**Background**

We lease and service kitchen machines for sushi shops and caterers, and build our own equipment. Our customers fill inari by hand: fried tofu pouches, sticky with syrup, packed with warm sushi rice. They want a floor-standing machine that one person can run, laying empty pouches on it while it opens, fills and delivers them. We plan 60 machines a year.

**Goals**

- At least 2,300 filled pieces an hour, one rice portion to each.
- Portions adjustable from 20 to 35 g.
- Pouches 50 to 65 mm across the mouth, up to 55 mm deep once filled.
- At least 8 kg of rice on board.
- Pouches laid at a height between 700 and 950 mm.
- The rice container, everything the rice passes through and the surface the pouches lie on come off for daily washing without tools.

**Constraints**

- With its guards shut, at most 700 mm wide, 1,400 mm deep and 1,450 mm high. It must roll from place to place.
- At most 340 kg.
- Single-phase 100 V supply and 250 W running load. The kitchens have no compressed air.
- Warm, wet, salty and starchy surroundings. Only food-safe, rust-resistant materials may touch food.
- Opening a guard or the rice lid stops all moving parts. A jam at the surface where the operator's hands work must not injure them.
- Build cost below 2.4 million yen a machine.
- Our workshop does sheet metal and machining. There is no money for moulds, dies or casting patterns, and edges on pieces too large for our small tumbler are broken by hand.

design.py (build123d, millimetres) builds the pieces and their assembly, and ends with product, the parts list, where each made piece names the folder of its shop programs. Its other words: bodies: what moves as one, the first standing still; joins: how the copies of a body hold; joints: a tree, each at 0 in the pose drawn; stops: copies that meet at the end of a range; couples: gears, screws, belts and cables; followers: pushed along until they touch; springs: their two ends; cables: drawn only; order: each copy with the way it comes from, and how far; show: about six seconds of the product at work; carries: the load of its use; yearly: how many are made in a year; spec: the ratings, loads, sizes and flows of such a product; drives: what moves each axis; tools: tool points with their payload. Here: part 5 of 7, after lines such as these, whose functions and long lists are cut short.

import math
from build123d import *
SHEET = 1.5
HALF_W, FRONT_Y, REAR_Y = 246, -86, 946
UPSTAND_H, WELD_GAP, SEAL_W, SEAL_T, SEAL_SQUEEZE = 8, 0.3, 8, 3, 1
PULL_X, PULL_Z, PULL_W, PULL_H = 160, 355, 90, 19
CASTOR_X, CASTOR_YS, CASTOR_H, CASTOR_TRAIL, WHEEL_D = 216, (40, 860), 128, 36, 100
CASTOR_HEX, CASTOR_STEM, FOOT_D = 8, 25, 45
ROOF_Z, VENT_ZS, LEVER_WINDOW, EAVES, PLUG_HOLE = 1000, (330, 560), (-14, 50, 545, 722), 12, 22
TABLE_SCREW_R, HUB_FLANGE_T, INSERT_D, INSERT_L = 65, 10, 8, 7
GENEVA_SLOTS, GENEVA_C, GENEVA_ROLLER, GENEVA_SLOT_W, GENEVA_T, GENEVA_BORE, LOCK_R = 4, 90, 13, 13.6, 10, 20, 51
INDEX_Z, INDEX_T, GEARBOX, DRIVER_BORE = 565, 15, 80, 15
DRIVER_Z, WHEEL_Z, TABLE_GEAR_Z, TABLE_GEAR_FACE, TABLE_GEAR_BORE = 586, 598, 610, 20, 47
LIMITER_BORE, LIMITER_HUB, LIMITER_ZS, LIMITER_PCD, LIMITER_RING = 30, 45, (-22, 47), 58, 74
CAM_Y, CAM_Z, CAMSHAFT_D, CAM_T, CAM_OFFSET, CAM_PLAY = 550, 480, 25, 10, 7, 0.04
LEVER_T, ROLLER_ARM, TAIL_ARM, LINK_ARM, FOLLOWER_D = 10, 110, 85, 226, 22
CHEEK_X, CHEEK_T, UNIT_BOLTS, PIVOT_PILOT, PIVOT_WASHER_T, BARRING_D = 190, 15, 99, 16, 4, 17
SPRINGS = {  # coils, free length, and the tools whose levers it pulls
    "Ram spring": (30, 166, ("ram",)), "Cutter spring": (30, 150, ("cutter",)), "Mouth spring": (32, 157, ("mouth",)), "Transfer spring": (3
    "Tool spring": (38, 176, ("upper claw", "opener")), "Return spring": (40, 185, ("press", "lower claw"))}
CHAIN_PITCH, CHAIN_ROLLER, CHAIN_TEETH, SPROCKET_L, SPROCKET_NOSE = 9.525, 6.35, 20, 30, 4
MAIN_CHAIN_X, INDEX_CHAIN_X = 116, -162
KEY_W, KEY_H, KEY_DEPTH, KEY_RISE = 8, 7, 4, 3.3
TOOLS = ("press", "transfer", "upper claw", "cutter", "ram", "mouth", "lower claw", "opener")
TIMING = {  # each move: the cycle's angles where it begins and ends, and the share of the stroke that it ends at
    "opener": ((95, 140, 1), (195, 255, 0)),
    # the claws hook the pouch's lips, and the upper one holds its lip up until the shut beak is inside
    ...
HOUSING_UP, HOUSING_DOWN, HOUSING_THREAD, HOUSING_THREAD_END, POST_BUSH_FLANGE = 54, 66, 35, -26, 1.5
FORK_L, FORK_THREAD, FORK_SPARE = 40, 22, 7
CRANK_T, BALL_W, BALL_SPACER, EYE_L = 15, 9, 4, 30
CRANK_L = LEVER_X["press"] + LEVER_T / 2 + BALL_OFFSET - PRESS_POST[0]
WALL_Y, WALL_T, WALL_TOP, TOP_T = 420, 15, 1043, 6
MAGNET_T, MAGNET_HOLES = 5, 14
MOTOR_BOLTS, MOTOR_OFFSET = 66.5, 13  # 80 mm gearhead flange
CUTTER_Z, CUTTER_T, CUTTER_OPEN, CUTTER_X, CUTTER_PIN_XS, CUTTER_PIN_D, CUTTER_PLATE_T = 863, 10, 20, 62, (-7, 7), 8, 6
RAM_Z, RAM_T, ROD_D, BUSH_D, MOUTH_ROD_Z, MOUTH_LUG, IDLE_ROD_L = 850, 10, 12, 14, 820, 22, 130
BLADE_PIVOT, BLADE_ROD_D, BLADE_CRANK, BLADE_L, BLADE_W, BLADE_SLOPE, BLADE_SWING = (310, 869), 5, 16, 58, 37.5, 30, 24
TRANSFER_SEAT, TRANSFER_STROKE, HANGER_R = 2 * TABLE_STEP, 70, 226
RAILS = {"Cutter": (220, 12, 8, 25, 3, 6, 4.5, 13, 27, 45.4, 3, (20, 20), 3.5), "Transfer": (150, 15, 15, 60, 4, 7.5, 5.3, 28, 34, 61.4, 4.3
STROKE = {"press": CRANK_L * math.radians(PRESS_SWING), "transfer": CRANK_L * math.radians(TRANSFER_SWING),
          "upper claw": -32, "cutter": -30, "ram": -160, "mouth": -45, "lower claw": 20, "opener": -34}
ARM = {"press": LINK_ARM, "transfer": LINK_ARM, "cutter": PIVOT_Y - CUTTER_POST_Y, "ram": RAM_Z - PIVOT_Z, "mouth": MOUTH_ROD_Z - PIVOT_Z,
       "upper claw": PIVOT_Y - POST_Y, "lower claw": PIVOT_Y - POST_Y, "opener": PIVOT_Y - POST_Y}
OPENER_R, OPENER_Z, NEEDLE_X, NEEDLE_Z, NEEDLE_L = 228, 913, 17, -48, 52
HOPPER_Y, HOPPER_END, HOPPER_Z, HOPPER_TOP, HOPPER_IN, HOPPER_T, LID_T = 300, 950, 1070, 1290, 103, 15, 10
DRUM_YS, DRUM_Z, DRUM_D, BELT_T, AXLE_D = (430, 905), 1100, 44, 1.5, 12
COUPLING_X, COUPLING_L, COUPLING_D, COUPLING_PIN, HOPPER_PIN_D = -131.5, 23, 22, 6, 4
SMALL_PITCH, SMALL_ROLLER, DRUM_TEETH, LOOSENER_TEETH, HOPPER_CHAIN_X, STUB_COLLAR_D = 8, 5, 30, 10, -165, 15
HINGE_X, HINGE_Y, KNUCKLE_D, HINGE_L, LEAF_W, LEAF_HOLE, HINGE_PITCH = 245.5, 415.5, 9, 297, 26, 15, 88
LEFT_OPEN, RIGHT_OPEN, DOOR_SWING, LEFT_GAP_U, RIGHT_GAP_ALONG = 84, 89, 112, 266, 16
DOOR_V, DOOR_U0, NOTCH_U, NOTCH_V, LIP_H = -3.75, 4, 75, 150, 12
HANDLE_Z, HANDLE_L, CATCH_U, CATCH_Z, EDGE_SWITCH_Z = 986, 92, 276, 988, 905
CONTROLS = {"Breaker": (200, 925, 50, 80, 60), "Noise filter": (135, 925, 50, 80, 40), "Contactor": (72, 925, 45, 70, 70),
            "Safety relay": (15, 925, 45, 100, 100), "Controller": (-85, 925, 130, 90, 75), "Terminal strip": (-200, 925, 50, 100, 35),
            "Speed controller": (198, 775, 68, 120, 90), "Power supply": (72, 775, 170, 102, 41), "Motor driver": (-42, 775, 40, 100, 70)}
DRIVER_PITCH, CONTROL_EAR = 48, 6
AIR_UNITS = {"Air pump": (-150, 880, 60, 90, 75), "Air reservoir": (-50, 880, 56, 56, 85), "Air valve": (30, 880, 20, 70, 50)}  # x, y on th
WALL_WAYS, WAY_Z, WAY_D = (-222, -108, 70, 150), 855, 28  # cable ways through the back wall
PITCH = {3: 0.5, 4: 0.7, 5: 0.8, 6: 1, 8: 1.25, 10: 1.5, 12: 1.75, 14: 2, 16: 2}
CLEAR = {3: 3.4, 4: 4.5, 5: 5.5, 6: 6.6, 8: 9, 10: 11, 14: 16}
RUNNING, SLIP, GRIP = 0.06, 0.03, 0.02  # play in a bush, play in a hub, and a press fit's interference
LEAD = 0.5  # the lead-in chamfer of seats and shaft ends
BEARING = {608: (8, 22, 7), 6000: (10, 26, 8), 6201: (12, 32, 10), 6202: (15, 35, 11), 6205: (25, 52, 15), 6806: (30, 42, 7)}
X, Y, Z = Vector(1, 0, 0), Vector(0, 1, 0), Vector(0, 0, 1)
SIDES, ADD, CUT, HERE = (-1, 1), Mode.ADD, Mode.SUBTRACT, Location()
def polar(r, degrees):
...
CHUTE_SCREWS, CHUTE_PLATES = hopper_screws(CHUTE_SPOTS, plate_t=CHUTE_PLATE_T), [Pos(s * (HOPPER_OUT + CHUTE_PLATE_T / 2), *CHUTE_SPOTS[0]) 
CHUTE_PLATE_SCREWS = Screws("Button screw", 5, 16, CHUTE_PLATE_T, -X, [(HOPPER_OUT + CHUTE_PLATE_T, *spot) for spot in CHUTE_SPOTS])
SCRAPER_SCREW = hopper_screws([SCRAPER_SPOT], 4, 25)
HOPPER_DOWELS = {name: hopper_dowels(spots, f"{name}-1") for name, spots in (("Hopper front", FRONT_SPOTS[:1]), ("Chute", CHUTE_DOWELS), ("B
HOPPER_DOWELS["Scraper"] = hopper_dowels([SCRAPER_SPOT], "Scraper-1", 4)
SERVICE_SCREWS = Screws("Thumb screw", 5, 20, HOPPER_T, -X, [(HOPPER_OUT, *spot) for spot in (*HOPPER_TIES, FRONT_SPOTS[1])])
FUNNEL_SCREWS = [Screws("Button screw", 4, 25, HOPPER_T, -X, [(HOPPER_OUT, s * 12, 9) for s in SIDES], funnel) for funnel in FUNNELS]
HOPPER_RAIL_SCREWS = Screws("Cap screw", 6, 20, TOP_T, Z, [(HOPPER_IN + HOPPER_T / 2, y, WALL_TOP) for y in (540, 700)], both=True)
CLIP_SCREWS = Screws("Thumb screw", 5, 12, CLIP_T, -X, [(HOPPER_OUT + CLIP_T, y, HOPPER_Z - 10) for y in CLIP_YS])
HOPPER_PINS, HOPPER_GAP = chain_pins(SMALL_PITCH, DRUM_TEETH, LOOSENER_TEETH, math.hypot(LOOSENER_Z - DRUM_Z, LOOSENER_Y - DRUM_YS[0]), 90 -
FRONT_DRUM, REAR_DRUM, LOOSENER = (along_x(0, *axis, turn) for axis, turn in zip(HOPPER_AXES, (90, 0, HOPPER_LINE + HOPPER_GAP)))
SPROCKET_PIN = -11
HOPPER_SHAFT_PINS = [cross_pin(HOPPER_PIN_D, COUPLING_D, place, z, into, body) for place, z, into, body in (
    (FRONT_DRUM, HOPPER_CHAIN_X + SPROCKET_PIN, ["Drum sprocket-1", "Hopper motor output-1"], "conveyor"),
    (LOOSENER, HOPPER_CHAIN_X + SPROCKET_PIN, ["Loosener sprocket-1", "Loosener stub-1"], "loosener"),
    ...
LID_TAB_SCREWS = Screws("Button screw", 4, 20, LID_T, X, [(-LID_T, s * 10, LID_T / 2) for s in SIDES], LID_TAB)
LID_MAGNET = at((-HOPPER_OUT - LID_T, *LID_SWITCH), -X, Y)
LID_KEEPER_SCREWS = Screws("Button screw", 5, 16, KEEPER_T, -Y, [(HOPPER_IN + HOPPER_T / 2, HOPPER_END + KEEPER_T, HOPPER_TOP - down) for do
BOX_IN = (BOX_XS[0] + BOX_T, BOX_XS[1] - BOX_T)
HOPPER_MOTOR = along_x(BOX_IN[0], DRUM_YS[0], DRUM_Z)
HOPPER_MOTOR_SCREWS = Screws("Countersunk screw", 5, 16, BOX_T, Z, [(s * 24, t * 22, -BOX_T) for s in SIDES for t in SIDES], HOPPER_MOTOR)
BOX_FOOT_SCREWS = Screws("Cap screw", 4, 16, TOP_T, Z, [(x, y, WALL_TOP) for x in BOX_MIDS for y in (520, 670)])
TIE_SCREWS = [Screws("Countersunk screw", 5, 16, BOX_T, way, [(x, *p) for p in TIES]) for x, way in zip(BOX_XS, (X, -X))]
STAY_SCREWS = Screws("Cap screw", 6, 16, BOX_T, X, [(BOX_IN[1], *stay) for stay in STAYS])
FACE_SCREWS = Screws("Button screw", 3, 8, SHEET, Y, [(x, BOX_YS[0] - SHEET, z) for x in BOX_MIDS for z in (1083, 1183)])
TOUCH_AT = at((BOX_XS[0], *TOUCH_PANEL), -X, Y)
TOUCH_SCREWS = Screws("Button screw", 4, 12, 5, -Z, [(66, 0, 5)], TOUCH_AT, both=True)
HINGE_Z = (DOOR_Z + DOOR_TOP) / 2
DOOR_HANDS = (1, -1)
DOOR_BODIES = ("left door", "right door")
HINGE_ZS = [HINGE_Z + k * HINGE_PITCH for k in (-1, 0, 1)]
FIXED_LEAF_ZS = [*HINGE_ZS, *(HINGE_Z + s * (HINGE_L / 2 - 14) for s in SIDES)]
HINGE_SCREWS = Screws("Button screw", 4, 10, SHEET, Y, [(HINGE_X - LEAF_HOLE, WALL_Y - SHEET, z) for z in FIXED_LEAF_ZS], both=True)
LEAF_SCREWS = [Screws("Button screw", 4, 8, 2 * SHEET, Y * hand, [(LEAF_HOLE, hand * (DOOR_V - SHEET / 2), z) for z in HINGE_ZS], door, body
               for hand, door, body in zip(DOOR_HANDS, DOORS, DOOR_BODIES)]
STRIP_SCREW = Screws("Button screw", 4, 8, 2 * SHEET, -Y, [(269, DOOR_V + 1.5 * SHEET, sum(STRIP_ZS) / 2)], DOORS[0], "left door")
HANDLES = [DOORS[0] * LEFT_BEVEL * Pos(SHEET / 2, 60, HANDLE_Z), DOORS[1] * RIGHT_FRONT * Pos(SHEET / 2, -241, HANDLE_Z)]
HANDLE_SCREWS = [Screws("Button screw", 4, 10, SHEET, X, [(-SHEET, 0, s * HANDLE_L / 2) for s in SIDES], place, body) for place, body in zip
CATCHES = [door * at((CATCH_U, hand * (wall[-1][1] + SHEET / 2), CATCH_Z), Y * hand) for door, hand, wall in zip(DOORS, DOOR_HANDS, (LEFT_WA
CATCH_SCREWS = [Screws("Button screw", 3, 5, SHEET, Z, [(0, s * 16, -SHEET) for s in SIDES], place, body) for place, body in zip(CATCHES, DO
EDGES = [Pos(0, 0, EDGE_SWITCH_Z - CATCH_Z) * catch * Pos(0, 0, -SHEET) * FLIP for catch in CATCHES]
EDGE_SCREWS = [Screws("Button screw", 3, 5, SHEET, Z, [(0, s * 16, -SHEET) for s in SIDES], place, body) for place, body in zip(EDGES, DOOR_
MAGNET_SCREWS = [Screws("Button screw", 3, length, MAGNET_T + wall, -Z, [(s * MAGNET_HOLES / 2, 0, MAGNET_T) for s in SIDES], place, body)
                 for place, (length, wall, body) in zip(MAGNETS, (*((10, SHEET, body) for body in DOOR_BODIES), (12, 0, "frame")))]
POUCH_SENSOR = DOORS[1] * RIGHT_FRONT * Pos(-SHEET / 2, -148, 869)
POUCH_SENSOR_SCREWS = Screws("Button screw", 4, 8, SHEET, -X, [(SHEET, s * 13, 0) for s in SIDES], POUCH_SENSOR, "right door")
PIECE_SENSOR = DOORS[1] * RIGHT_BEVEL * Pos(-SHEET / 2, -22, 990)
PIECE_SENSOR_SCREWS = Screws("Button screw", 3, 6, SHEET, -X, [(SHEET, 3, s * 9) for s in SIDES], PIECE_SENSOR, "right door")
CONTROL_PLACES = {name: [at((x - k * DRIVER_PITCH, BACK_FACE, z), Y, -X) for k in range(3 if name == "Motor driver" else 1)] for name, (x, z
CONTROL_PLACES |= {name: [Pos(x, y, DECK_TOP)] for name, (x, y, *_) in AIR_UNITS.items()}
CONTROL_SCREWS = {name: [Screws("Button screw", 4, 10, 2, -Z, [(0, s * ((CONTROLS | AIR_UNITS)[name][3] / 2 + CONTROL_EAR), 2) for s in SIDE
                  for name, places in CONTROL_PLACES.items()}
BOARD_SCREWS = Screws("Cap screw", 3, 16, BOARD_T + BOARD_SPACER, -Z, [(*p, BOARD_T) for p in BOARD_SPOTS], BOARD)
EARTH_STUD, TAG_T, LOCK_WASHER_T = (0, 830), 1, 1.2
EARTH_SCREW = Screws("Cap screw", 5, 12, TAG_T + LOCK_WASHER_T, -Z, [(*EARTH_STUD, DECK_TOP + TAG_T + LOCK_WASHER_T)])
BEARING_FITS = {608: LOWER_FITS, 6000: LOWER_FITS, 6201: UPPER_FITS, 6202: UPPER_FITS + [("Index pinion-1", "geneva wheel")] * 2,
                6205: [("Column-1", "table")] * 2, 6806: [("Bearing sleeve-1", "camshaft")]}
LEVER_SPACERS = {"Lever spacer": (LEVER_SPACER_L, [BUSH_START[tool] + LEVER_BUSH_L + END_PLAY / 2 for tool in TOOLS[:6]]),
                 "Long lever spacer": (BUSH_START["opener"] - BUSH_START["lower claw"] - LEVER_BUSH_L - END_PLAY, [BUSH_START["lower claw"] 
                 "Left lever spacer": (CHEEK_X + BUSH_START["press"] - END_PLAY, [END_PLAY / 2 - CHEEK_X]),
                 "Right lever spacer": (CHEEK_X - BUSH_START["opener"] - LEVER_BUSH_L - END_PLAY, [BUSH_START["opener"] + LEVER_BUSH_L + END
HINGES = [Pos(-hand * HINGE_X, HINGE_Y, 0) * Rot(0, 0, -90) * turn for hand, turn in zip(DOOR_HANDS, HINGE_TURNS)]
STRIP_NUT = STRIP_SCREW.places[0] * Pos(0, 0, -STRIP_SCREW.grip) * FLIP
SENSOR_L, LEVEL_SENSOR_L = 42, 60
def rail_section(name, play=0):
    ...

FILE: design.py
def make_carriage(name):
    d, _, _, top, width, length, gap, _, depth = RAILS[name][4:]
    with BuildPart() as part:
        block(-0.33 * length, 0.33 * length, -width / 2, width / 2, gap, top)
        block(-length / 2, length / 2, 0.5 - width / 2, width / 2 - 0.5, gap, top - 0.5)
        slab("x", rail_section(name, 0.03), -length, length, CUT)
        drill("z", d, carriage_holes(name), top - depth, top)
    return part.part


def make_torque_limiter():
    """A ball detent that goes in again only at the angle where it let go; its ring lifts as it trips. The flange turns on the hub only then"""
    (foot, top), face, boss = LIMITER_ZS, TABLE_GEAR_FACE, TABLE_GEAR_BORE - SLIP
    with BuildPart() as part:
        turned((LIMITER_BORE, foot), (LIMITER_HUB, foot, LEAD), (LIMITER_HUB, 0), (boss, 1), (boss, face), (70, face), (70, face + 9), (64, face + 9), (64, top - 6),
               (LIMITER_RING, top - 6), (LIMITER_RING, top - 3), (56, top - 3), (56, top), (LIMITER_BORE, top))
        TABLE_GEAR_SCREWS.cut(revolved((0, -face), (5, -face), (5, -face - 9), (0, -face - 9)), TABLE_GEAR)
        LIMITER_PIN.drill(TABLE_GEAR)
    return part.part


def make_trip_sensor():
    with BuildPart() as part:
        slab("z", oblong(0, 28, -5, 5, 1), -8, 0)
        TRIP_SENSOR_SCREWS.clear(TRIP_SENSOR)
    return part.part


def make_hole_plug():
    shank, depth = PLUG_HOLE - 0.1, 6
    with BuildPart() as part:
        turned((0, 1.5), (PLUG_HOLE + 4.5, 1.5, 1), (PLUG_HOLE + 4.5, 0), (shank, 0), (shank, -SHEET), (shank + 0.9, -SHEET), (shank - 1, -depth), (shank - 2.4, -depth), (shank - 2.4, 0), (0, 0))
        with PolarLocations(0, 6):
            block(0, PLUG_HOLE, -0.75, 0.75, -depth, -0.4, CUT)
    return part.part


def make_switch_handle():
    """Its shaft reaches into the side of the breaker, which it switches and resets."""
    reach = HALF_W + SHEET - CONTROLS["Breaker"][0] - CONTROLS["Breaker"][2] / 2 + 8
    with BuildPart() as part:
        turned((0, -reach), (6, -reach, LEAD), (6, -10), (PLUG_HOLE, -10), (PLUG_HOLE, 0), (0, 0))
        slab("z", oblong(-24, 24, -24, 24, 5), 0, 6)
        round_bar(34, 6, 12)
        slab("z", link((0, -14), 6, (0, 18), 4), 12, 28)
    return part.part


def make_seal_strip():
    with BuildPart() as part:
        block(-HALF_W, HALF_W, 0, SEAL_W, 0, SEAL_T)
    return part.part


def make_fork_pin():
    groove_end = -CLIP_Z - 1.05
    with BuildPart() as part:
        turned((0, -24), (9.96, -24, LEAD), (9.96, groove_end), (8, groove_end), (8, -CLIP_Z), (9.96, -CLIP_Z), (9.96, 0), (14, 0), (14, 2, LEAD), (0, 2))
    return part.part


def make_clip():
    """DIN 6799, open toward +x."""
    with BuildPart() as part:
        ring(16.3, 8, 0, 1)
        block(0, 9, -3.26, 3.26, 0, 1, CUT)
    return part.part


def make_grommet(wall):
    bore, lip = WAY_D - 6, WAY_D + 4
    with BuildPart() as part:
        turned((bore, -2), (lip, -2, 1), (lip, 0), (WAY_D, 0), (WAY_D, wall), (lip, wall), (lip, wall + 2, 1), (bore, wall + 2))
    return part.part


def make_needle():
    with BuildPart() as part:
        ring(2, 1.4, 0, NEEDLE_L)
        slab("x", outline((-1, 0), (1, 0), (1, 3)), -1, 1, CUT)
    return part.part


def make_ring(outside, bore, length):
    with BuildPart() as part:
        ring(outside, bore, 0, length)
    return part.part


def make_inner_ring(size):
    bore, outside, width = BEARING[size]
    return make_ring(round(0.68 * bore + 0.32 * outside, 1), bore, width)


def make_outer_ring(size):
    bore, outside, width = BEARING[size]
    return make_ring(outside, round(0.68 * bore + 0.32 * outside, 1) + 0.5, width)


def make_bush(bore, outside, length, flange, flange_t):
    """The flange lies under z = 0."""
    with BuildPart() as part:
        turned((bore, -flange_t), (flange, -flange_t), (flange, 0), (outside, 0), (outside, length - flange_t, 0.3), (bore, length - flange_t))
    return part.part


def make_key(width, height, length, ends=0):
    """Stands on x = 0, along z."""
    with BuildPart() as part:
        slab("x", link((0, ends), ends, (0, length - ends), ends) if ends else oblong(-width / 2, width / 2, 0, length), 0, height)
    return part.part


def make_threaded_rod(length):
    with BuildPart() as part:
        turned((0, -length), (6, -length, LEAD), (6, 0), (0, 0))
    return part.part


def make_castor_stem():
    with BuildPart() as part:
        turned((0, -14), (20, -14), (20, -6), (60, -6), (60, 0, 2), (16, 0), (16, CASTOR_HEX + CASTOR_STEM, 1), (0, CASTOR_HEX + CASTOR_STEM))
        hexagon(24, 0, CASTOR_HEX)
    return part.part


def make_castor_fork():
    axle = (CASTOR_TRAIL, WHEEL_D / 2 - CASTOR_H)
    with BuildPart() as part:
        ring(64, 20.2, -20, -6.1)
        block(0, 48, -23, 23, -22, -19)
        for s in SIDES:
            slab("y", outline((-30, -16), (48, -19), (axle[0] + 14, axle[1] - 14, 11), (axle[0] - 12, axle[1] - 14, 11), (-24, -45, 30)), s * 20, s * 23)
        drill("y", 10, [axle], -23, 23, ADD)
        for s in SIDES:
            drill("y", 17, [axle], s * 23, s * 29, ADD)
        slab("y", link(axle, 11, (axle[0] - 4, axle[1] + 34), 7), 25, 28)
        slab("y", strip([(axle[0] - 26, axle[1] + 42), (axle[0] - 4, axle[1] + 36), (axle[0] + 18, axle[1] + 42)], 3, 3), 25, 46)
    return part.part


def make_castor_wheel():
    with BuildPart() as part:
        turned((10.2, -19.8), (24, -19.8), (28, -13), (76, -13), (82, -18), (WHEEL_D, -18, 4), (WHEEL_D, 18, 4), (82, 18), (76, 13), (28, 13), (24, 19.8), (10.2, 19.8))
    return part.part


def make_pull():
    w, h = PULL_W / 2, PULL_H / 2
    with BuildPart() as part:
        slab("y", oblong(-w - 3, w + 3, -h - 2.5, h + 2.5, 3), -2.5, 0)
        slab("y", oblong(-w, w, -h, h, 2), 0, 16)
        for s in SIDES:
            slab("z", outline((s * w, SHEET), (s * (w + 0.5), SHEET), (s * w, 8)), -4, 4)
        slab("y", oblong(1.5 - w, w - 1.5, 1.5 - h, h - 1.5, 1), -2.5, 14.5, CUT)
    return part.part


def make_bearing_unit():
    """UCFL205: two bolts 99 apart."""
    with BuildPart() as part:
        for s in SIDES:
            slab("z", link((0, 0), 34, (s * UNIT_BOLTS / 2, 0), 15.5), 0, 14)
        round_bar(62, 14, 27)
        round_bar(34.2, 0, 27, CUT)
        drill("z", 16, [(s * UNIT_BOLTS / 2, 0) for s in SIDES], 0, 14)
    return part.part


def make_bearing_unit_ring():
    with BuildPart() as part:
        ring(33.7, CAMSHAFT_D, 1.7, 35.8)
        drill("y", 6, [(0, 31.5)], 0, 20)
    return part.part


def make_sprocket(pitch, roller, teeth, width, bore, hub, z0, z1):
    """Has a gap between two teeth on +x."""
    r, step, edges = pitch / 2 / math.sin(math.pi / teeth), 360 / teeth, []
    half = [Vector(r) + Vector(*polar(roller / 2, a)) for a in (180, 122)] + [Vector(*polar(r + 0.22 * pitch, step * 0.45))]
    for k in range(teeth):
        (floor, flank, tip), (_, other_flank, other_tip) = ([Vector(p.X, s * p.Y).rotate(Axis.Z, k * step) for p in half] for s in (1, -1))
        edges += [Edge.make_line(other_tip, other_flank), Edge.make_three_point_arc(other_flank, floor, flank), Edge.make_line(flank, tip),
                  Edge.make_line(tip, other_tip.rotate(Axis.Z, step))]
    with BuildPart() as part:
        slab("z", Face(Wire(edges)), -width / 2, width / 2)
        round_bar(hub, z0, z1)
        round_bar(bore, z0, z1, CUT)
        if bore == AXLE_D:
            cross_hole(HOPPER_PIN_D, SPROCKET_PIN, hub)
        else:
            keyway(bore, *((KEY_W, 3.3) if bore == CAMSHAFT_D else (5, 2.3)), z0, z1)
            drill("y", 6, [(0, 15 if bore == CAMSHAFT_D else 8)], 0, hub)
    return part.part


def make_chain(pins, roller, inside, plate_h):
    def band(offset):
        normals = [Z.cross(pins[(k + 1) % len(pins)] - pins[k - 1]).normalized() for k in range(len(pins))]
        return Wire.make_polygon([p + n * offset for p, n in zip(pins, normals)])
    with BuildPart() as part:
        for s in SIDES:
            slab("z", Face(band(plate_h / 2), [band(-plate_h / 2)]), s * inside / 2, s * (inside / 2 + 2.2))
        drill("z", roller - 0.1, [(p.X, p.Y) for p in pins], -inside / 2, inside / 2, ADD)
    return part.part


def make_gearmotor(size, centre, bolts, hole, head, boss, length):
    """The flange is at z = 0, the output on the z axis."""
    with BuildPart() as part:
        slab("z", Pos(*centre) * oblong(-size / 2, size / 2, -size / 2, size / 2, 6), -head, 0)
        with Locations(centre):
            turned((0, -length), (size - 3, -length, 5), (size - 3, -head), (0, -head))
            drill("z", hole, [(s * bolts / 2, t * bolts / 2) for s in SIDES for t in SIDES], -head, 0)
        round_bar(boss, 0, 2)
        round_bar(15.1, -20.1, 2, CUT)
    return part.part


def make_main_motor_output():
    with BuildPart() as part:
        turned((0, -20), (15, -20), (15, 38, LEAD), (0, 38))
        block(0, 9.5, -2.5, 2.5, 12, 34)
    return part.part


def make_roller_motor():
    """Both pairs' motors have the same frame."""
    return make_gearmotor(80, (MOTOR_OFFSET, 0), MOTOR_BOLTS, 6.6, 46, 30, 96)


def make_roller_motor_output():
    with BuildPart() as part:
        turned((0, -20), (15, -20), (15, 42, LEAD), (0, 42))
        block(6.5, 8, -8, 8, 15, 42, CUT)
    return part.part


def make_hopper_motor():
    with BuildPart() as part:
        slab("z", oblong(-32, 32, -30, 30, 5), 0, 50)
        drill("x", 56, [(0, 29)], 25, 150, ADD)
        round_bar(AXLE_D + 0.1, 19.9, 60, CUT)
        HOPPER_MOTOR_SCREWS.tap(HOPPER_MOTOR)
    return part.part


def make_hopper_motor_output():
    with BuildPart() as part:
        turned((0, BOX_IN[0] + 20), (AXLE_D - SLIP, BOX_IN[0] + 20), (AXLE_D - SLIP, COUPLING_X - 0.5, LEAD), (0, COUPLING_X - 0.5))
        for z in (HOPPER_CHAIN_X + SPROCKET_PIN, COUPLING_X - COUPLING_PIN):
            cross_hole(HOPPER_PIN_D, z, AXLE_D)
    return part.part


def make_gearbox():
    half = GEARBOX / 2
    with BuildPart() as part:
        slab("z", oblong(-half, half, -half, half, 4), -GEARBOX, 0)
        drill("x", 50, [(0, -half)], -half - 8, -half, ADD)
        round_bar(20.1, -half - 8.1, 0, CUT)
        drill("x", 15.1, [(0, -half)], -half - 8, 0)
        GEARBOX_SCREWS.tap(GEARBOX_AT)
    return part.part


def make_gearbox_input():
    with BuildPart() as part:
        turned((0, -8), (15, -8, LEAD), (15, -GENEVA_C - INDEX_CHAIN_X - 11), (0, -GENEVA_C - INDEX_CHAIN_X - 11))
        block(0, 9.5, -2.5, 2.5, -5, 14)
    return part.part


def make_gearbox_output():
    with BuildPart() as part:
        turned((0, GEARBOX_Z - 8 - DRIVER_Z), (20, GEARBOX_Z - 8 - DRIVER_Z), (20, 0), (15, 0), (15, 22, LEAD), (0, 22))
        block(0, 9.5, -2.5, 2.5, 2, 20)
    return part.part


def make_follower(d, width, stud):
    with BuildPart() as part:
        turned((0, -10), (stud, -10, LEAD), (stud, 0), (0.7 * d, 0), (0.7 * d, 0.6), (d, 0.6, 0.3), (d, width + 0.6, 0.3), (0, width + 0.6))
        hexagon(stud / 2, width - 2, width + 0.6, CUT)
    return part.part


def make_shaft_collar():
    with BuildPart() as part:
        ring(45, CAMSHAFT_D, 0, 10, LEAD)
        drill("y", 6, [(0, 5)], 0, 30)
    return part.part


def make_lock_nut():
    with BuildPart() as part:
        turned((HOUSING_THREAD, 0), (44, 0), (52, 2), (52, 8), (HOUSING_THREAD, 8))
        with PolarLocations(0, 4):
            block(24, 27, -2.5, 2.5, 0, 8, CUT)
    return part.part


def make_fork_head():
    with BuildPart() as part:
        slab("x", outline((-10, -12, 7), (10, -12, 7), (10, 28), (-10, 28)), -10, 10)
        round_bar(18, 28, FORK_L)
        block(-LEVER_T / 2 - 0.15, LEVER_T / 2 + 0.15, -10, 10, -12, 20, CUT)
        round_bar(10, 20, FORK_L, CUT)
        cross_hole(10, 0, 10)
    return part.part


def make_rod_end():
    with BuildPart() as part:
        drill("y", 20, [(0, 0)], -3.4, 3.4, ADD)
        turned((0, 9), (6, 9), (10, 13), (10, EYE_L), (0, EYE_L))
        hexagon(11, EYE_L - 5, EYE_L)
        Sphere(6.4, mode=CUT)
        round_bar(6, EYE_L - 13, EYE_L, CUT)
    return part.part


def make_rod_end_ball():
    with BuildPart() as part:
        Sphere(6.35)
        Box(14, 14, BALL_W, mode=Mode.INTERSECT)
        round_bar(6, -BALL_W, BALL_W, CUT)
    return part.part


def make_knob(stud):
    lobes, hub_h, top = 6, 9, 23
    with BuildPart() as part:
        turned((0, -stud), (8, -stud, LEAD), (8, 0), (21, 0), (21, hub_h), (45, hub_h + 2, 2), (45, top - 2, 3), (20, top), (0, top))
        drill("z", 20, [polar(28, k * 360 / lobes) for k in range(lobes)], hub_h - 1, top)
    return part.part


def make_belt():
    span = DRUM_YS[1] - DRUM_YS[0]
    with BuildPart() as part:
        for r, mode in ((DRUM_D / 2 + BELT_T, ADD), (DRUM_D / 2, CUT)):
            slab("z", link((0, 0), r, (span, 0), r), 0.5 - HOPPER_IN, HOPPER_IN - 0.5, mode)
    return part.part


def make_push_button():
    with BuildPart() as part:
        turned((0, -16), (22, -16), (22, 0), (29.5, 0), (29.5, 11, 1.5), (23, 11), (23, 8), (21, 8), (21, 12, 1), (0, 12))
    return part.part


def make_stop_button():
    with BuildPart() as part:
        turned((0, -16), (22, -16), (22, 0), (29.5, 0), (29.5, 9, 1), (20, 9), (20, 14), (36, 16), (36, 23, 2), (20, 26), (0, 26))
    return part.part


def make_contact_block():
    with BuildPart() as part:
        slab("z", oblong(-15, 15, -17, 17, 3), -48, -SHEET)
        round_bar(22, -17, 0, CUT)
    return part.part


def make_touch_panel():
    with BuildPart() as part:
        slab("z", oblong(-72, 72, -39, 39, 4), 0, 5)
        slab("z", oblong(-59.5, 59.5, -31.5, 31.5, 2), -28, 0)
        block(-50, 50, -28, 28, 4.2, 5, CUT)
        TOUCH_SCREWS.clear(TOUCH_AT)
    return part.part


def make_hinge_leaf(fixed):
    """A continuous hinge: the fixed leaf has the pin and the end knuckles."""
    r, knuckles, half = KNUCKLE_D / 2, 11, HINGE_L / 2
    pitch, zs = HINGE_L / knuckles, [z - HINGE_Z for z in (FIXED_LEAF_ZS if fixed else HINGE_ZS)]
    with BuildPart() as part:
        if fixed:
            block(-r, SHEET - r, 0, LEAF_W, -half, half)
            drill("x", CLEAR[4], [(LEAF_HOLE, z) for z in zs], -r, 0)
        else:
            block(0, LEAF_W, DOOR_V + SHEET / 2, DOOR_V + 1.5 * SHEET, -half, half)
            drill("y", CLEAR[4], [(LEAF_HOLE, z) for z in zs], -r, 0)
        round_bar(KNUCKLE_D, -half, half)
        for k in range(fixed, knuckles, 2):
            round_bar(KNUCKLE_D + 0.3, k * pitch - half - 0.05, (k + 1) * pitch - half + 0.05, CUT)
        round_bar(4 if fixed else 4.1, -half, half, ADD if fixed else CUT)
    return part.part


def make_handle():
    half, rise, bend = HANDLE_L / 2, 24, 12
    with BuildPart() as part:
        with BuildLine(Plane.XZ):
            FilletPolyline((0, -half), (rise, -half), (rise, half), (0, half), radius=bend)
        with BuildSketch(Plane.YZ), Locations((0, -half)):
            Circle(4)
        sweep()
        drill("x", 4, [(0, s * half) for s in SIDES], 0, 10)
    return part.part


def make_catch(height):
    with BuildPart() as part:
        slab("z", oblong(-5, 5, -22, 22, 1), 0, height)
        drill("z", 3, [(0, s * 16) for s in SIDES], 0, height)
    return part.part


def make_door_switch():
    with BuildPart() as part:
        slab("y", oblong(-6.7, 6.7, -6.7, 6.7, 2.5), 0, 28)
        slab("y", oblong(-16, 16, -6.7, 6.7, 3), WALL_T, WALL_T + 3)
        DOOR_SWITCH_SCREWS.clear(DOOR_SWITCHES[1])
    return part.part


def make_switch_magnet():
    with BuildPart() as part:
        slab("z", oblong(-11, 11, -5, 5, 1), 0, MAGNET_T)
        MAGNET_SCREWS[2].clear(LID_MAGNET)
    return part.part


def make_neck_sensor():
    """The pair looks across the neck, over the upper rollers."""
    with BuildPart() as part:
        block(-11, 11, -10, 0, -5, 5)
        block(-3.5, 3.5, RICE_GUIDES[0].position.Y - NECK_SENSORS[0].position.Y - 4, -10, -4, 4)
        NECK_SENSOR_SCREWS.clear(NECK_SENSORS[1])
    return part.part


def make_barrel_sensor(length):
    with BuildPart() as part:
        turned((0, 0), (12, 0, LEAD), (12, length - 6), (9, length - 6), (9, length, 1), (0, length))
    return part.part


def make_pouch_sensor():
    with BuildPart() as part:
        slab("z", oblong(-43, 0, -22.5, 22.5, 2), -19, 19)
        drill("z", 12, [(-24, 0)], 19, 26, ADD)
        POUCH_SENSOR_SCREWS.tap(POUCH_SENSOR)
    return part.part


def make_piece_sensor():
    with BuildPart() as part:
        slab("z", oblong(-20, 0, -3, 9, 1), -16, 16)
        PIECE_SENSOR_SCREWS.tap(PIECE_SENSOR)
    return part.part


def make_gland(d):
    body = 1.17 * d + 2.7
    with BuildPart() as part:
        turned((0, -8), (d, -8), (d, 0), (d - 0.5, 5.5), (body, 5.5), (body, 0.75 * d + 8), (0.95 * d, 0.75 * d + 13), (0, 0.75 * d + 13))
        hexagon(d + 3, 0, 3.5)
        round_bar(d / 2 + 0.5, -8, 2 * d, CUT)
    return part.part


def make_air_fitting(arms=0, height=16, stud=5):
    """Push-in, M6, for 6 mm tube: straight, an elbow (one arm) or a branch to two 3 mm tubes."""
    with BuildPart() as part:
        turned((0, -stud), (6, -stud), (6, 0), (10, 0), (11, 6), (11, height, 1), (0, height))
        hexagon(10, 0, 4)
        if arms:
            drill("x", 10 if arms == 1 else 7, [(0, height - 6 * arms)], 11 - 11 * arms, 11, ADD)
            drill("x", 4 if arms == 1 else 2, [(0, height - 6 * arms)], 12 - 12 * arms, 12)
        round_bar(3, 10 if arms == 2 else -5, height - 5 * (arms == 1), CUT)
    return part.part


def make_unit(name):
    """A control or air unit with two fixing ears."""
    w, h, depth = (CONTROLS | AIR_UNITS)[name][2:]
    with BuildPart() as part:
        slab("z", oblong(-w / 2, w / 2, -h / 2, h / 2, w / 2 - 1 if name == "Air reservoir" else 2), 0, depth)
        slab("z", oblong(-7, 7, -h / 2 - 2 * CONTROL_EAR, h / 2 + 2 * CONTROL_EAR, 3), 0, 2)
        CONTROL_SCREWS[name][0].clear(CONTROL_PLACES[name][0])
        if name == "Breaker":
            drill("x", 6.2, [(0, SWITCH_HANDLE.position.Y - BACK_FACE)], -w / 2, 10 - w / 2)
    return part.part


def make_plug():
    with BuildPart() as part:
        slab("y", outline((-7, 0), (7, 0), (13, 16, 5), (13, 34, 2), (-13, 34, 2), (-13, 16, 5)), -16, 8)
        drill("z", 4.75, [(0, -11.9)], 34, 54, ADD)
        for s in SIDES:
            block(s * 6.35 - 0.75, s * 6.35 + 0.75, -3.1, 3.1, 34, 51)
    return part.part


def make_earth_tag():
    with BuildPart() as part:
        slab("z", link((0, 0), 5, (-14, 0), 2.5), 0, TAG_T)
        drill("x", 5, [(0, 2.5)], -20, -10, ADD)
        round_bar(5.3, 0, TAG_T, CUT)
    return part.part


def copies(name, *numbers):
    """The copies of a piece: those numbered, or the first few if one number is given as its negative."""
    return [f"{name}-{k}" for k in (range(1, 1 - numbers[0]) if numbers[0] < 0 else numbers)]


def ones(*names):
    return [f"{name}-1" for name in names]


def point(place, *local):
    return tuple((place * Pos(*local)).position)


def way_of(place, local=Z):
    return tuple((place * Pos(local)).position - place.position)


def thread(male, d, pitch, z0, z1, x=0, y=0):
    return {"male": male, "d": d, "pitch": pitch, "from": (x, y, z0), "to": (x, y, z1)}


def bought(name, grams=None, finish="stainless steel", *threads):
    return {"bought": name} if grams is None else {"bought": name, "grams": grams, "finish": finish, "threads": list(threads)}


STAINLESS, WHITE, BLACK, GREY = "stainless steel 304", "#f1f1ec plastic", "black plastic", "#c9cbc8 plastic"
MADE = {
    (STAINLESS, "stainless steel"): (
        "Front leg", "Rear leg", "Long rail", "Deck rail", "Kick rail", "Castor foot", "Chain guard", "Deck", "Tray", "Tray rim", "Rear rim", "Front panel", "Rear panel", "Side panel", "Head cover",
        "Roof", "Bulkhead", "Sensor plate", "Chute plate", "Head top", "Column", "Column housing", "Hub", "Post housing", "Upper claw post", "Lower claw post", "Opener post", "Cutter post",
        "Ram rod", "Mouth rod", "Idle rod", "Press shaft", "Transfer shaft", "Ball spacer", "Gear pillar", "Upper shaft", "Lower shaft", "Lower roller", "Cover strap", "Standoff", "Cutter pin",
        "Cutter slide", "Cutter plate", "Cutter bed", "Upper comb", "Lower comb", "Lower blade", "Upper blade", "Blade crank", "Ram head", "Opener arm", "Needle spacer", "Needle bar", "Shield", "Knob collar", "Claw bracket", "Claw bar",
        "Claw block", "Lower claw arm", "Guide post", "Guide arm", "Press holder", "Press drop", "Press bar", "Transfer arm", "Hanger", "Hanger plate", "Riser", "Ejector body",
        "Flap strip", "Pusher stem", "Hopper rail", "Hopper tie", "Hopper clip", "Lid keeper", "Drip pan", "Front drum", "Rear drum", "Loosener shaft", "Spoke", "Spiral", "Coupling", "Loosener stub", "Stay", "Box outer plate",
        "Box inner plate", "Box wrap", "Box face", "Box tie", "Left door", "Left door top", "Left door strip", "Right door", "Right door top", "Right door strip"),
    (STAINLESS, "#3c3d40 paint"): ("Flap", "Ejector side"),  # a PTFE coat
    ("mild steel S235", "zinc steel"): (
        "Cheek", "Middle cheek", "Motor plate", "Motor clamp", "Link lever", "Lift lever", "Cutter lever", "Ram lever", "Mouth lever", "Timing disc", "Cam spacer", *LEVER_SPACERS, "Spring bar",
        "Index plate", "Index head", "Index pillar", "Tension bar", "Crank", "Shelf", "Carriage plate", "Drive arm"),
    ("aluminium 6061-T6", "aluminium"): ("Base plate", "Back wall", "Gear plate"),  # anodised; all three lie outside the food zone
    ("steel C45", "steel"): ("Camshaft", "Bearing sleeve", "Lever shaft", "Geneva driver", "Index pinion", "Table gear", "Motor pinion"),
    ("case-hardening steel 16MnCr5", "steel"): (*(f"{tool.capitalize()} cam" for tool in TOOLS), "Geneva wheel"),
    ("spring steel", "steel"): tuple(SPRINGS),
    ("HDPE", WHITE): (
        "Turntable", "Door stop", "Roller liner", "Roller cover", "Rice guide", "Opener body", "Opener pad", "Shield block", "Claw pad", "Bumper", "Claw finger", "Mouth guide",
        "Press nose", "Press shoe", "Pusher", "Hopper side", "Service side", "Hopper front", "Chute", "Funnel", "Belt bed", "Hopper back", "Hopper lid", "Lid tab"),
    ("acetal (POM)", WHITE): ("Upper gear", "Lower gear", "Roller half", "Left cutter", "Right cutter", "Mouth", "Mouth lid", "Scraper", "Chain shoe"),
    ("PC", "clear"): ("Neck window",),
    ("PPSU", "#d9860f plastic"): ("Amber collar",),
    ("FR4", "green plastic"): ("Interface board",)}
PIECES = {name: {"folder": name.lower().replace(" ", "_"), "material": material, "finish": finish} for (material, finish), names in MADE.items() for name in names}
PIECES["Ram rod"]["threads"] = [thread(True, 8, 1.25, RAM_ROD_L + 2, RAM_ROD_L + RAM_THREAD)]
PIECES["Ram head"]["threads"] = [{**thread(False, 8, 1.25, 0, 0), "to": (0, -RAM_T, 0)}]

CASTOR, UNIT_NAME, HINGE_NAME = "stainless stem castor 100 mm, M16, with brake, 120 kg", "flange bearing unit UCFL205", "stainless continuous hinge 52 x 1.5 x 297"
MAIN_NAME, ROLLER_NAME = "three-phase gear motor 200 V 90 W, 30:1, with spring-applied brake 24 V", "brushless gear motor 24 V 25 W, 50:1, with Hall sensors"
LOWER_NAME = "brushless gear motor 24 V 50 W, 25:1, with Hall sensors"
HOPPER_NAME, GEARBOX_NAME, EYE_NAME = "brushless right-angle gear motor 24 V 40 W, 10 rpm", "bevel gearbox 1:1, 80 mm cube, 30 N m", "stainless female rod end M6"
BARREL, KNOB, FITTING = thread(True, 12, 1, 0, SENSOR_L - 6), "lobed knob 45 with stainless stud", thread(True, 6, 1, 0, -5)

PIECES |= {fixings.name: fixings.entry for fixings in Fasteners.listed}
PIECES |= {f"{side} ring {size}": bought(f"BEARING {size}") if size != 6806 else bought("sealed ball bearing 6806, 30 x 42 x 7", grams, "steel")
           for size in BEARING for side, grams in (("Inner", 10), ("Outer", 16))}
for name, unit, rail_grams, carriage_grams in (("Cutter", "stainless profile rail miniature 12, 220 long, with two long carriages (MGN12H)", 143, 54), ("Transfer", "profile rail 15, 150 long, with carriage", 220, 180)):
    d, top, depth = (RAILS[name][k] for k in (4, 7, 12))
    PIECES |= {f"{name} rail": bought(unit, rail_grams), f"{name} carriage": bought(unit, carriage_grams, "stainless steel", *(thread(False, d, PITCH[d], top, top - depth, *spot) for spot in carriage_holes(name)))}
PIECES |= {
    "Thin nut M10": bought("ISO4035 M10"), "Thin nut M6": bought("ISO4035 M6"), "Nut M4": bought("ISO4032 M4"), "Sensor nut": bought("ISO4035 M12x1"),
    "Nut M3": bought("ISO4032 M3"), "Shoe nut": bought("ISO4032 M8"), "Clip": bought("DIN6799 8"), "Fork pin": bought("hardened clevis pin 10 x 24 with a groove for an E-clip", 17, "steel"),
    "Fork roller": bought("needle track roller 10 x 19 x 9.8, without inner ring (RSTO 6)", 14, "steel"), "Washer M10": bought("thick washer DIN 7349 M10, 25 x 10.5 x 4", 13, "zinc steel"),
    "Torque limiter": bought("single-position ball-detent torque limiter with switching ring, 10 N m, bore 30", 1000, "blackened steel", *TABLE_GEAR_SCREWS.threads(TABLE_GEAR)),
    "Trip sensor": bought("flat inductive proximity sensor 28 x 10 x 8, 24 V, 2.5 mm", 10, BLACK),
    "Hole plug": bought("hole plug 22 mm, flat head 26.5", 1.2, BLACK), "Switch nut": bought("hex lock nut M22x1", 3, BLACK, thread(False, PLUG_HOLE, 1, 0, 4)),
    "Switch handle": bought("side-operated rotary handle for the breaker, IP65, with shaft", 70, "#d8302a plastic", thread(True, PLUG_HOLE, 1, 0, -10)),
    "Seal strip": {**bought("self-adhesive silicone sponge strip 8 x 3, 492 long", 6, GREY), "material": "silicone"},
    "Rod wiper": {**bought("food-grade rod wiper 12x18x5", 1, "#2f62c4 plastic"), "material": "TPU"},
    "Thumb screw": bought("knurled thumb screw M5 x 16, with collar, head 20 x 11.5", 16, "stainless steel", thread(True, 5, 0.8, 0, -16)),
    "Insert": bought("stainless self-cutting threaded insert M5, 8 x 7", 1.5, "stainless steel", thread(True, INSERT_D, -1, 0, INSERT_L), thread(False, 5, 0.8, 0, INSERT_L)),
    "Wall grommet": {**bought("rubber grommet for a 28 mm hole, 28 x 22, 10 mm panel", 5, "black rubber"), "material": "rubber EPDM"},
    "Deck grommet": {**bought("rubber grommet for a 28 mm hole, 28 x 22, 12 mm panel", 6, "black rubber"), "material": "rubber EPDM"},
    "Box gasket": {**bought("self-adhesive closed-cell foam ring 44 x 26 x 7", 1, "black rubber"), "material": "foam"},  # squeezed to 5 between the box and the head's top
    "Wide washer": bought("large washer ISO 7093 M6, stainless", 3), "Washer M6": bought("ISO7089 M6"), "Lock washer": bought("spring lock washer M5, DIN 127 B", 0.4),
    "Press link": bought(f"ROD M6x{LINK_ROD_L['press']}"), "Transfer link": bought(f"ROD M6x{LINK_ROD_L['transfer']}"),
    "Door gland": {**bought("GLAND M12"), "finish": BLACK}, "Gland": {**bought("GLAND M16"), "finish": BLACK},
    "Gland nut": bought("hex lock nut M16x1.5", 2, BLACK, thread(False, 16, 1.5, 0, 2.8)),
    "Castor stem": bought(CASTOR, 280, "stainless steel", thread(True, 16, 2, CASTOR_HEX, CASTOR_HEX + CASTOR_STEM)), "Castor fork": bought(CASTOR, 420), "Castor wheel": bought(CASTOR, 260, "#1f5fd6 plastic"),
    "Pull": bought("snap-in recessed pull 96 x 24", 12, BLACK),
    "Bearing unit": bought(UNIT_NAME, 535, "#2d4f78 paint"), "Bearing unit ring": bought(UNIT_NAME, 86, "steel", {**thread(False, 6, 1, 31.5, 31.5, 0, 12.5), "to": (0, 16.8, 31.5)}),
    "Cam key": bought("parallel key 8x7x10, square ends", 4, "steel"), "Disc key": bought("parallel key 8x7x16, square ends", 7, "steel"),
    "Sprocket key": bought("parallel key DIN 6885 B 8x7x30", 13, "steel"),
    "Wheel key": bought("parallel key 6x6x10, round ends", 3, "steel"), "Long key": bought("parallel key DIN 6885 A 6x6x40, stainless", 11),
    "Shaft collar": bought("shaft collar 25 x 45 x 10", 85, "blackened steel", {**thread(False, 6, 1, 5, 5, 0, 12.5), "to": (0, 22.5, 5)}),
    "Cam sprocket": bought(f"sprocket 06B, {CHAIN_TEETH} teeth, bore 25 with keyway", 310, "blackened steel", {**thread(False, 6, 1, 15, 15, 0, 12.5), "to": (0, 22.5, 15)}),
    "Drive sprocket": bought(f"sprocket 06B, {CHAIN_TEETH} teeth, bore 15 with keyway", 190, "blackened steel", {**thread(False, 6, 1, 8, 8, 0, 7.5), "to": (0, 17.5, 8)}),
    "Drum sprocket": bought("sprocket 05B, 30 teeth, bore 12", 125, "blackened steel"), "Loosener sprocket": bought("sprocket 05B, 10 teeth, bore 12", 24, "blackened steel"),
    "Main chain": bought(f"roller chain 06B, {len(MAIN_PINS)} links", 290, "steel"), "Index chain": bought(f"roller chain 06B, {len(INDEX_PINS)} links", 460, "steel"),
    "Hopper chain": bought(f"roller chain 05B, {len(HOPPER_PINS)} links", 70, "steel"),
    "Main motor": bought(MAIN_NAME, 5200, "#b9bcb8 paint"), "Main motor output": bought(MAIN_NAME, 90, "steel"),
    "Roller motor": bought(ROLLER_NAME, 1700, "#b9bcb8 paint"), "Roller motor output": bought(ROLLER_NAME, 85, "steel"),
    "Metering motor": bought(LOWER_NAME, 1800, "#b9bcb8 paint"), "Metering motor output": bought(LOWER_NAME, 85, "steel"),
    "Hopper motor": bought(HOPPER_NAME, 1900, "#b9bcb8 paint", *HOPPER_MOTOR_SCREWS.threads(HOPPER_MOTOR)), "Hopper motor output": bought(HOPPER_NAME, 75, "steel"),
    "Gearbox": bought(GEARBOX_NAME, 3100, "#2d4f78 paint", *GEARBOX_SCREWS.threads(GEARBOX_AT)), "Gearbox input": bought(GEARBOX_NAME, 98, "steel"), "Gearbox output": bought(GEARBOX_NAME, 200, "steel"),
    "Lever bush": bought("sintered bronze flanged bush 20x24x25", 30, "bronze"),
    "Cam follower": bought("needle cam follower 22 x 12, short stud M10", 42, "steel", thread(True, 10, 1.5, 0, -10)),
    "Index roller": bought("needle cam follower 13 x 9, short stud M5", 12, "steel", thread(True, 5, 0.8, 0, -10)),
    "Column seal": {**bought("shaft seal 24x40x7", 9, "black rubber"), "material": "rubber NBR"},
    "Upper seal": {**bought("shaft seal 22x35x7", 7, "black rubber"), "material": "rubber NBR"},
    "Lower seal": {**bought("shaft seal 12x22x7", 4, "black rubber"), "material": "rubber NBR"},
    "Large washer": bought("large washer ISO 7093 M8, stainless", 6),
    "Post bush": bought("plastic flanged bush 20x23x21.5", 4, WHITE), "Long bush": bought("plastic flanged bush 12x14x15", 1, WHITE), "Short bush": bought("plastic flanged bush 12x14x9", 1, WHITE),
    "Lock nut": bought("slotted lock nut KM7, M35x1.5", 53, "zinc steel", thread(False, HOUSING_THREAD, 1.5, 0, 8)),
    "Fork head": bought("fork head DIN 71752 10x20", 74, "zinc steel", thread(False, 10, 1.5, 20, FORK_L)),
    "Rod end": bought(EYE_NAME, 22, "stainless steel", thread(False, 6, 1, EYE_L - 13, EYE_L)), "Rod end ball": bought(EYE_NAME, 5),
    "Long knob": bought(f"{KNOB} M8x45", 42, BLACK, thread(True, 8, 1.25, 0, -45)), "Short knob": bought(f"{KNOB} M8x35", 38, BLACK, thread(True, 8, 1.25, 0, -35)),
    "Needle": bought("stainless bevelled needle 2 x 52", 0.6),
    "Air branch": bought("push-in branch M6, 6 mm to two 3 mm tubes", 18, "stainless steel", thread(True, 6, 1, 0, -12)),
    "Air elbow": bought("brass push-in elbow M6, 6 mm tube", 11, "brass", FITTING), "Air fitting": bought("brass push-in fitting M6, 6 mm tube", 8, "brass", FITTING),
    "Belt": {**bought("endless elastic food-grade polyurethane belt 205 x 1078", 410, WHITE), "material": "TPU"},  # stretched 1% on its drums
    "Start button": bought("push button 22 mm, green, 24 V", 15, "#58b04a plastic", thread(True, 22, 1, 0, -16)),
    "Reset button": bought("push button 22 mm, yellow, 24 V", 15, "#efb52b plastic", thread(True, 22, 1, 0, -16)),
    "Stop button": bought("emergency stop button 22 mm, mushroom head", 25, "#d8302a plastic", thread(True, 22, 1, 0, -16)),
    "Contact block": bought("contact block with ring nut, 1 NO + 1 NC, 24 V 2 A", 40, BLACK, thread(False, 22, 1, -SHEET, -17)),
    "Touch panel": bought("touch panel 4.3 inch, 24 V 4 W", 260, "#33363a plastic"),
    "Fixed leaf": bought(HINGE_NAME, 170), "Door leaf": bought(HINGE_NAME, 140),
    "Handle": bought("stainless bow handle 92, M4", 48, "stainless steel", *HANDLE_SCREWS[0].threads(HANDLES[0])),
    "Magnet catch": bought("magnet catch 44 x 10, 30 N", 14, "stainless steel", *CATCH_SCREWS[0].threads(CATCHES[0])),
    "Strike": bought("strike for magnet catch 44 x 10", 14, "stainless steel", *CATCH_SCREWS[1].threads(CATCHES[1])),
    "Edge magnet": bought("coded magnet 44 x 10 x 5 in a plastic case", 8, BLACK, *EDGE_SCREWS[0].threads(EDGES[0])),
    "Edge switch": bought("coded safety proximity switch 44 x 10, 24 V, four-core cable, on within 14 mm, off beyond 20", 15, BLACK, *EDGE_SCREWS[1].threads(EDGES[1])),
    "Pouch sensor": bought("photoelectric sensor in stainless case, 24 V 1 W", 150, "stainless steel", *POUCH_SENSOR_SCREWS.threads(POUCH_SENSOR)),
    "Piece sensor": bought("photoelectric sensor 24 V 0.7 W", 20, BLACK, *PIECE_SENSOR_SCREWS.threads(PIECE_SENSOR)),
    "Door switch": bought("coded safety proximity switch 14 x 14, 24 V, four-core cable, on within 8 mm", 20, BLACK), "Switch magnet": bought("coded magnet 22 x 10 x 5 in a plastic case", 5, BLACK),
    "Lid switch": bought("coded safety proximity switch M12x1, 24 V, four-core cable, on within 8 mm", 25, "nickel", BARREL), "Neck sensor": bought("side-looking through-beam sensor, one half, 24 V", 12, BLACK),
    "Timing sensor": bought("inductive proximity sensor M12x1, 24 V, 4 mm", 25, "nickel", BARREL), "Level sensor": bought("capacitive proximity sensor M12x1, 24 V, 8 mm", 32, "nickel", thread(True, 12, 1, 0, LEVEL_SENSOR_L - 6)),
    "Breaker": bought("earth leakage breaker 100 V 10 A 30 mA, with side drive", 220, GREY), "Noise filter": bought("noise filter 250 V 10 A", 240, "zinc steel"),
    "Contactor": bought("contactor 12 A, coil 24 V", 330, GREY), "Safety relay": bought("safety relay 24 V, five contacts of 6 A, manual reset", 330, "#e3c21c plastic"),
    "Controller": bought("programmable controller 24 V, 16 in, 14 out", 550, "#33363a plastic"), "Terminal strip": bought("terminal strip, 12 ways, 15 A", 120, GREY),
    "Speed controller": bought("frequency inverter 100 W, single-phase 100 V in, three-phase 200 V out", 400, GREY), "Power supply": bought("enclosed power supply 100 V to 24 V 14 A, fused", 700, "aluminium"),
    "Motor driver": bought("brushless motor driver 24 V 3 A", 180, "#33363a plastic"), "Air pump": bought("oil-free diaphragm air pump 24 V 15 W, with relief valve 0.5 bar", 650, "aluminium"),
    "Air reservoir": bought("air filter and reservoir 0.15 l", 260, "aluminium"), "Air valve": bought("solenoid valve 24 V 2 W, normally shut", 110, BLACK),
    "Board spacer": bought("spacer sleeve 6 x 3.2 x 8", 1, "aluminium"), "Mains plug": bought("mains plug 125 V 15 A with earth pin", 25, BLACK), "Earth tag": bought("ring terminal M5, 1.5 mm2", 1, "tin")}

LEVER_COPY = dict(zip(TOOLS, ("Link lever-1", "Link lever-2", "Lift lever-1", "Cutter lever-1", "Ram lever-1", "Mouth lever-1", "Lift lever-2", "Lift lever-3")))
CAM_KEY_COPIES = [*copies("Cam key", -7), "Disc key-1"]
CAM_COPY = {tool: f"{tool.capitalize()} cam-1" for tool in TOOLS}
BODIES = {
    "frame": [],
    **{f"castor {k}": [f"Castor fork-{k}"] for k in range(1, 5)}, **{f"wheel {k}": [f"Castor wheel-{k}"] for k in range(1, 5)},
    "camshaft": [*ones("Camshaft", "Bearing sleeve", "Timing disc", "Shaft collar"), *CAM_COPY.values(), *CAM_KEY_COPIES, *copies("Sprocket key", -2), *copies("Cam spacer", -8),
                 *copies("Cam sprocket", -2), *copies("Bearing unit ring", -2)],
    "main motor": ["Main motor output-1", "Drive sprocket-1"], "gearbox input": ["Gearbox input-1", "Drive sprocket-2"],
    "geneva driver": ones("Gearbox output", "Geneva driver", "Index roller"), "geneva wheel": ones("Geneva wheel", "Wheel key", "Index pinion"),
    "table": [*ones("Table gear", "Torque limiter", "Column", "Hub", "Turntable", "Long key", "Large washer"), *copies("Insert", -3), *copies("Thumb screw", -3)],
    **{f"{tool} lever": [LEVER_COPY[tool], f"Lever bush-{k + 1}", f"Cam follower-{k + 1}", f"Ball spacer-{k + 5}", f"Wide washer-{k + 1}"] for k, tool in enumerate(TOOLS)},
    "upper claw": ones("Upper claw post", "Claw bracket", "Claw bar", "Claw block", "Claw pad", "Upper comb", "Bumper"),
    "lower claw": [*ones("Lower claw post", "Lower claw arm", "Claw finger", "Lower comb"), "Large washer-2"],
    "opener": [*ones("Opener post", "Opener arm", "Opener body", "Needle bar", "Opener pad", "Shield block", "Shield", "Air branch", "Amber collar", "Knob collar", "Long knob"),
               *copies("Needle spacer", -2), *copies("Needle", -2)],
    "cutter": ones("Cutter post", "Cutter plate"),
    **{f"{hand} cutter": [f"{hand.capitalize()} cutter-1", f"Cutter carriage-{k + 1}", f"Cutter slide-{k + 1}", f"Index roller-{k + 2}", *copies("Cutter pin", 2 * k + 1, 2 * k + 2)] for k, hand in enumerate(HANDS)},
    "ram": ones("Ram rod", "Ram head"), "mouth": [*ones("Mouth rod", "Idle rod", "Mouth", "Mouth lid", "Lower blade"), *copies("Washer M6", -2)],
    "blade": ones("Upper blade", "Blade crank"),
    "press": [*ones("Press shaft", "Crank", "Press holder", "Press drop", "Press bar", "Press nose", "Press shoe"), "Amber collar-2", "Knob collar-2", "Long knob-2"],
    "transfer": [*ones("Transfer shaft", "Drive arm"), "Crank-2", "Index roller-4"],
    "pusher": [*ones("Transfer carriage", "Carriage plate", "Transfer arm", "Hanger", "Hanger plate", "Riser", "Ejector body", "Flap", "Flap strip", "Pusher stem", "Pusher"), *copies("Ejector side", -2)],
    **{f"{tool} link": [f"{tool.capitalize()} link-1", *copies("Rod end", 2 * k + 1, 2 * k + 2), *copies("Thin nut M6", 2 * k + 1, 2 * k + 2)] for k, tool in enumerate(ROCKERS)},
    **{f"upper {hand}": [f"Upper shaft-{k + 1}", f"Upper gear-{k + 1}", f"Long key-{k + 2}", *copies("Roller half", 2 * k + 1, 2 * k + 2)] for k, hand in enumerate(HANDS)},
    **{f"lower {hand}": [f"Lower shaft-{k + 1}", f"Lower roller-{k + 1}", f"Lower gear-{k + 1}"] for k, hand in enumerate(HANDS)},
    "upper motor": ["Roller motor output-1", "Motor pinion-1"], "lower motor": ["Metering motor output-1", "Motor pinion-2"],
    "conveyor": ones("Hopper motor output", "Drum sprocket", "Coupling", "Front drum"), "rear drum": ["Rear drum-1"],
    "loosener": [*ones("Loosener shaft", "Spiral", "Loosener stub", "Loosener sprocket"), "Coupling-2", *copies("Spoke", -4)],
    "left door": [*ones("Left door", "Left door top", "Left door strip", "Door leaf", "Handle", "Magnet catch", "Edge magnet", "Switch magnet"), *copies("Nut M4", 1, 2, 3, 7), *copies("Nut M3", 1, 2)],
    "right door": [*ones("Right door", "Right door top", "Right door strip", "Strike", "Edge switch", "Pouch sensor", "Piece sensor"), "Door leaf-2", "Handle-2", "Switch magnet-2",
                   *copies("Nut M4", 4, 5, 6), *copies("Nut M3", 3, 4)]}
for k, tool in enumerate(FORKS):
    BODIES[tool] += [f"Fork head-{k + 1}", f"Thin nut M10-{k + 1}", f"Fork pin-{k + 1}", f"Fork roller-{k + 1}", f"Clip-{k + 1}"]
for k, (_, body) in enumerate(BALLS):
    BODIES[body] += [f"Rod end ball-{k + 1}", f"Ball spacer-{k + 1}"]
for fixings in Fasteners.listed:
    BODIES[fixings.body] += fixings.copies

JOINS = [join for fixings in Fasteners.listed for join in fixings.joins]
for size, fits in BEARING_FITS.items():
    for k, (shaft, body) in enumerate(fits):
        BODIES[body].append(f"Inner ring {size}-{k + 1}")
        JOINS.append([f"Inner ring {size}-{k + 1}", shaft, "press"])
JOINS += [[a, b, "weld"] for a, b in (
    *((f"Long rail-{k}", f"{leg} leg-{k}") for k in (1, 2) for leg in ("Front", "Rear")),
    *((f"{rail} rail-{n}", f"{leg} leg-{k}") for rail in ("Deck", "Kick") for n, leg in ((1, "Front"), (2, "Rear")) for k in (1, 2)),
    *((f"Castor foot-{k + 1}", f"Long rail-{k % 2 + 1}") for k in range(4)),
    ("Tray rim-1", "Tray-1"), ("Rear rim-1", "Tray-1"), ("Upper blade-1", "Blade crank-1"), ("Box wrap-1", "Box inner plate-1"),
    *((spoke, other) for spoke in copies("Spoke", -4) for other in ("Loosener shaft-1", "Spiral-1")),
    *((f"{hand} door {piece}-1", f"{hand} door-1") for hand in ("Left", "Right") for piece in ("top", "strip")))]
JOINS += [[a, b, "press"] for a, b in (
    *((f"Lever bush-{k + 1}", LEVER_COPY[tool]) for k, tool in enumerate(TOOLS)), *((f"Post bush-{k + 1}", f"Post housing-{k // 2 + 1}") for k in range(12)),
    *zip(copies("Long bush", -9), ["Gear plate-1"] * 3 + ["Hopper side-1"] * 3 + ["Service side-1"] * 3),
    *zip(copies("Short bush", -6), ["Bulkhead-1"] * 3 + ["Box outer plate-1"] + ["Box inner plate-1"] * 2),
    ("Geneva wheel-1", "Index pinion-1"), ("Column seal-1", "Column housing-1"), *((wiper, "Bulkhead-1") for wiper in copies("Rod wiper", -3)),
    *((f"Cutter pin-{k + 1}", f"Cutter slide-{k // 2 + 1}") for k in range(4)), *((f"Neck window-{k}", f"Rice guide-{k}") for k in (1, 2)),
    *((seal, "Roller liner-1") for seal in copies("Upper seal", -2) + copies("Lower seal", -2)))]
JOINS += [[f"Clip-{k + 1}", f"Fork pin-{k + 1}", "snap"] for k in range(len(FORKS))] + [[plug, panel, "snap"] for plug, panel in zip(copies("Hole plug", -3), (*copies("Side panel", -2), "Head cover-1"))]
JOINS += [["Box gasket-1", "Box wrap-1", "glue"], ["Seal strip-1", "Bulkhead-1", "glue"], ["Seal strip-2", "Head top-1", "glue"]]
JOINS += [[needle, "Needle bar-1", "solder"] for needle in copies("Needle", -2)]  # silver solder

JOINS += [*(["Cover strap-1", standoff, "rests"] for standoff in copies("Standoff", -2)), ["Drip pan-1", "Head top-1", "rests"]]
JOINS += [*(["Hopper lid-1", side, "rests"] for side in ones("Hopper side", "Service side")), *([pull, "Front panel-1", "snap"] for pull in copies("Pull", -2))]


def joint(name, kind, place, axis, travel=None, on="frame", **more):
    return {"name": name, "type": kind, "on": on, "moves": name, "at": point(place), "axis": tuple(axis), **({"range": travel} if travel else {}), **more}


def stroke(tool, scale=1):
    return sorted(scale * (side * STROKE[tool] / 2 - lever_offset(tool)) for side in SIDES)


def widened(travel, spare):
    return [round(travel[0] - spare, 2), round(travel[1] + spare, 2)]


def lever_range(tool):
    return widened(sorted(lever_angle(tool) - lever_angle(tool, cycle) for cycle in TIMING[tool][0][:2]), 0.05)


JOINTS = [
    *(joint(f"castor {k + 1}", "hinge", castor, Z) for k, castor in enumerate(CASTORS)),
    *(joint(f"wheel {k + 1}", "hinge", castor * CASTOR_AXLE, way_of(castor, Y), on=f"castor {k + 1}") for k, castor in enumerate(CASTORS)),
    joint("camshaft", "hinge", CAMSHAFT, X), joint("main motor", "hinge", MAIN_MOTOR, X), joint("gearbox input", "hinge", DRIVE_SPROCKETS[1], X),
    joint("geneva driver", "hinge", DRIVER, Z), joint("geneva wheel", "hinge", INDEX_SHAFT, Z), joint("table", "hinge", COLUMN, Z),
    *(joint(f"{tool} lever", "hinge", LEVERS[tool], X, lever_range(tool)) for tool in TOOLS),
    *(joint(tool, "slide", FORKS[tool], Z if tool in LIFTS else Y, widened(stroke(tool), 0.5)) for tool in FORKS),
    *(joint(tool, "hinge", HOUSINGS[tool], Z, widened(stroke(tool, math.degrees(1 / CRANK_L)), 0.3)) for tool in ROCKERS),
    # each link's rod ends are balls; the link all but stays in one plane
    *(joint(f"{tool} link", "hinge", LEVER_BALLS[tool], -X, lever_range(tool), on=f"{tool} lever") for tool in ROCKERS),
    *(joint(f"{hand} cutter", "slide", cutter, -X * s, [-CUTTER_OPEN - 0.1, 0.1]) for hand, s, cutter in zip(HANDS, SIDES, CUTTERS)),
    joint("pusher", "slide", TRANSFER_RAIL, way_of(SHELF, X), widened((-TRANSFER_STROKE / 2, TRANSFER_STROKE / 2), 0.5)),
    joint("blade", "hinge", BLADE, X, [-BLADE_SWING - 4, 0.1], on="mouth"),
    *(joint(f"upper {hand}", "hinge", shaft, Y) for hand, shaft in zip(HANDS, UPPER_SHAFTS)), joint("upper motor", "hinge", ROLLER_OUTPUTS[0], Y),
    *(joint(f"lower {hand}", "hinge", shaft, Y) for hand, shaft in zip(HANDS, LOWER_SHAFTS)), joint("lower motor", "hinge", ROLLER_OUTPUTS[1], Y),
    joint("conveyor", "hinge", FRONT_DRUM, X), joint("rear drum", "hinge", REAR_DRUM, X), joint("loosener", "hinge", LOOSENER, X),
    *(joint(body, "hinge", hinge, -Z * hand, [-opened, DOOR_SWING - opened], holds_by="hand")
      for body, hinge, hand, opened in zip(DOOR_BODIES, HINGES, DOOR_HANDS, (LEFT_OPEN, RIGHT_OPEN)))]
LEVER_RATIO = {tool: -STROKE[tool] / 2 / math.degrees(math.atan(STROKE[tool] / 2 / ARM[tool])) for tool in TOOLS}  # mm of stroke to a degree of the lever
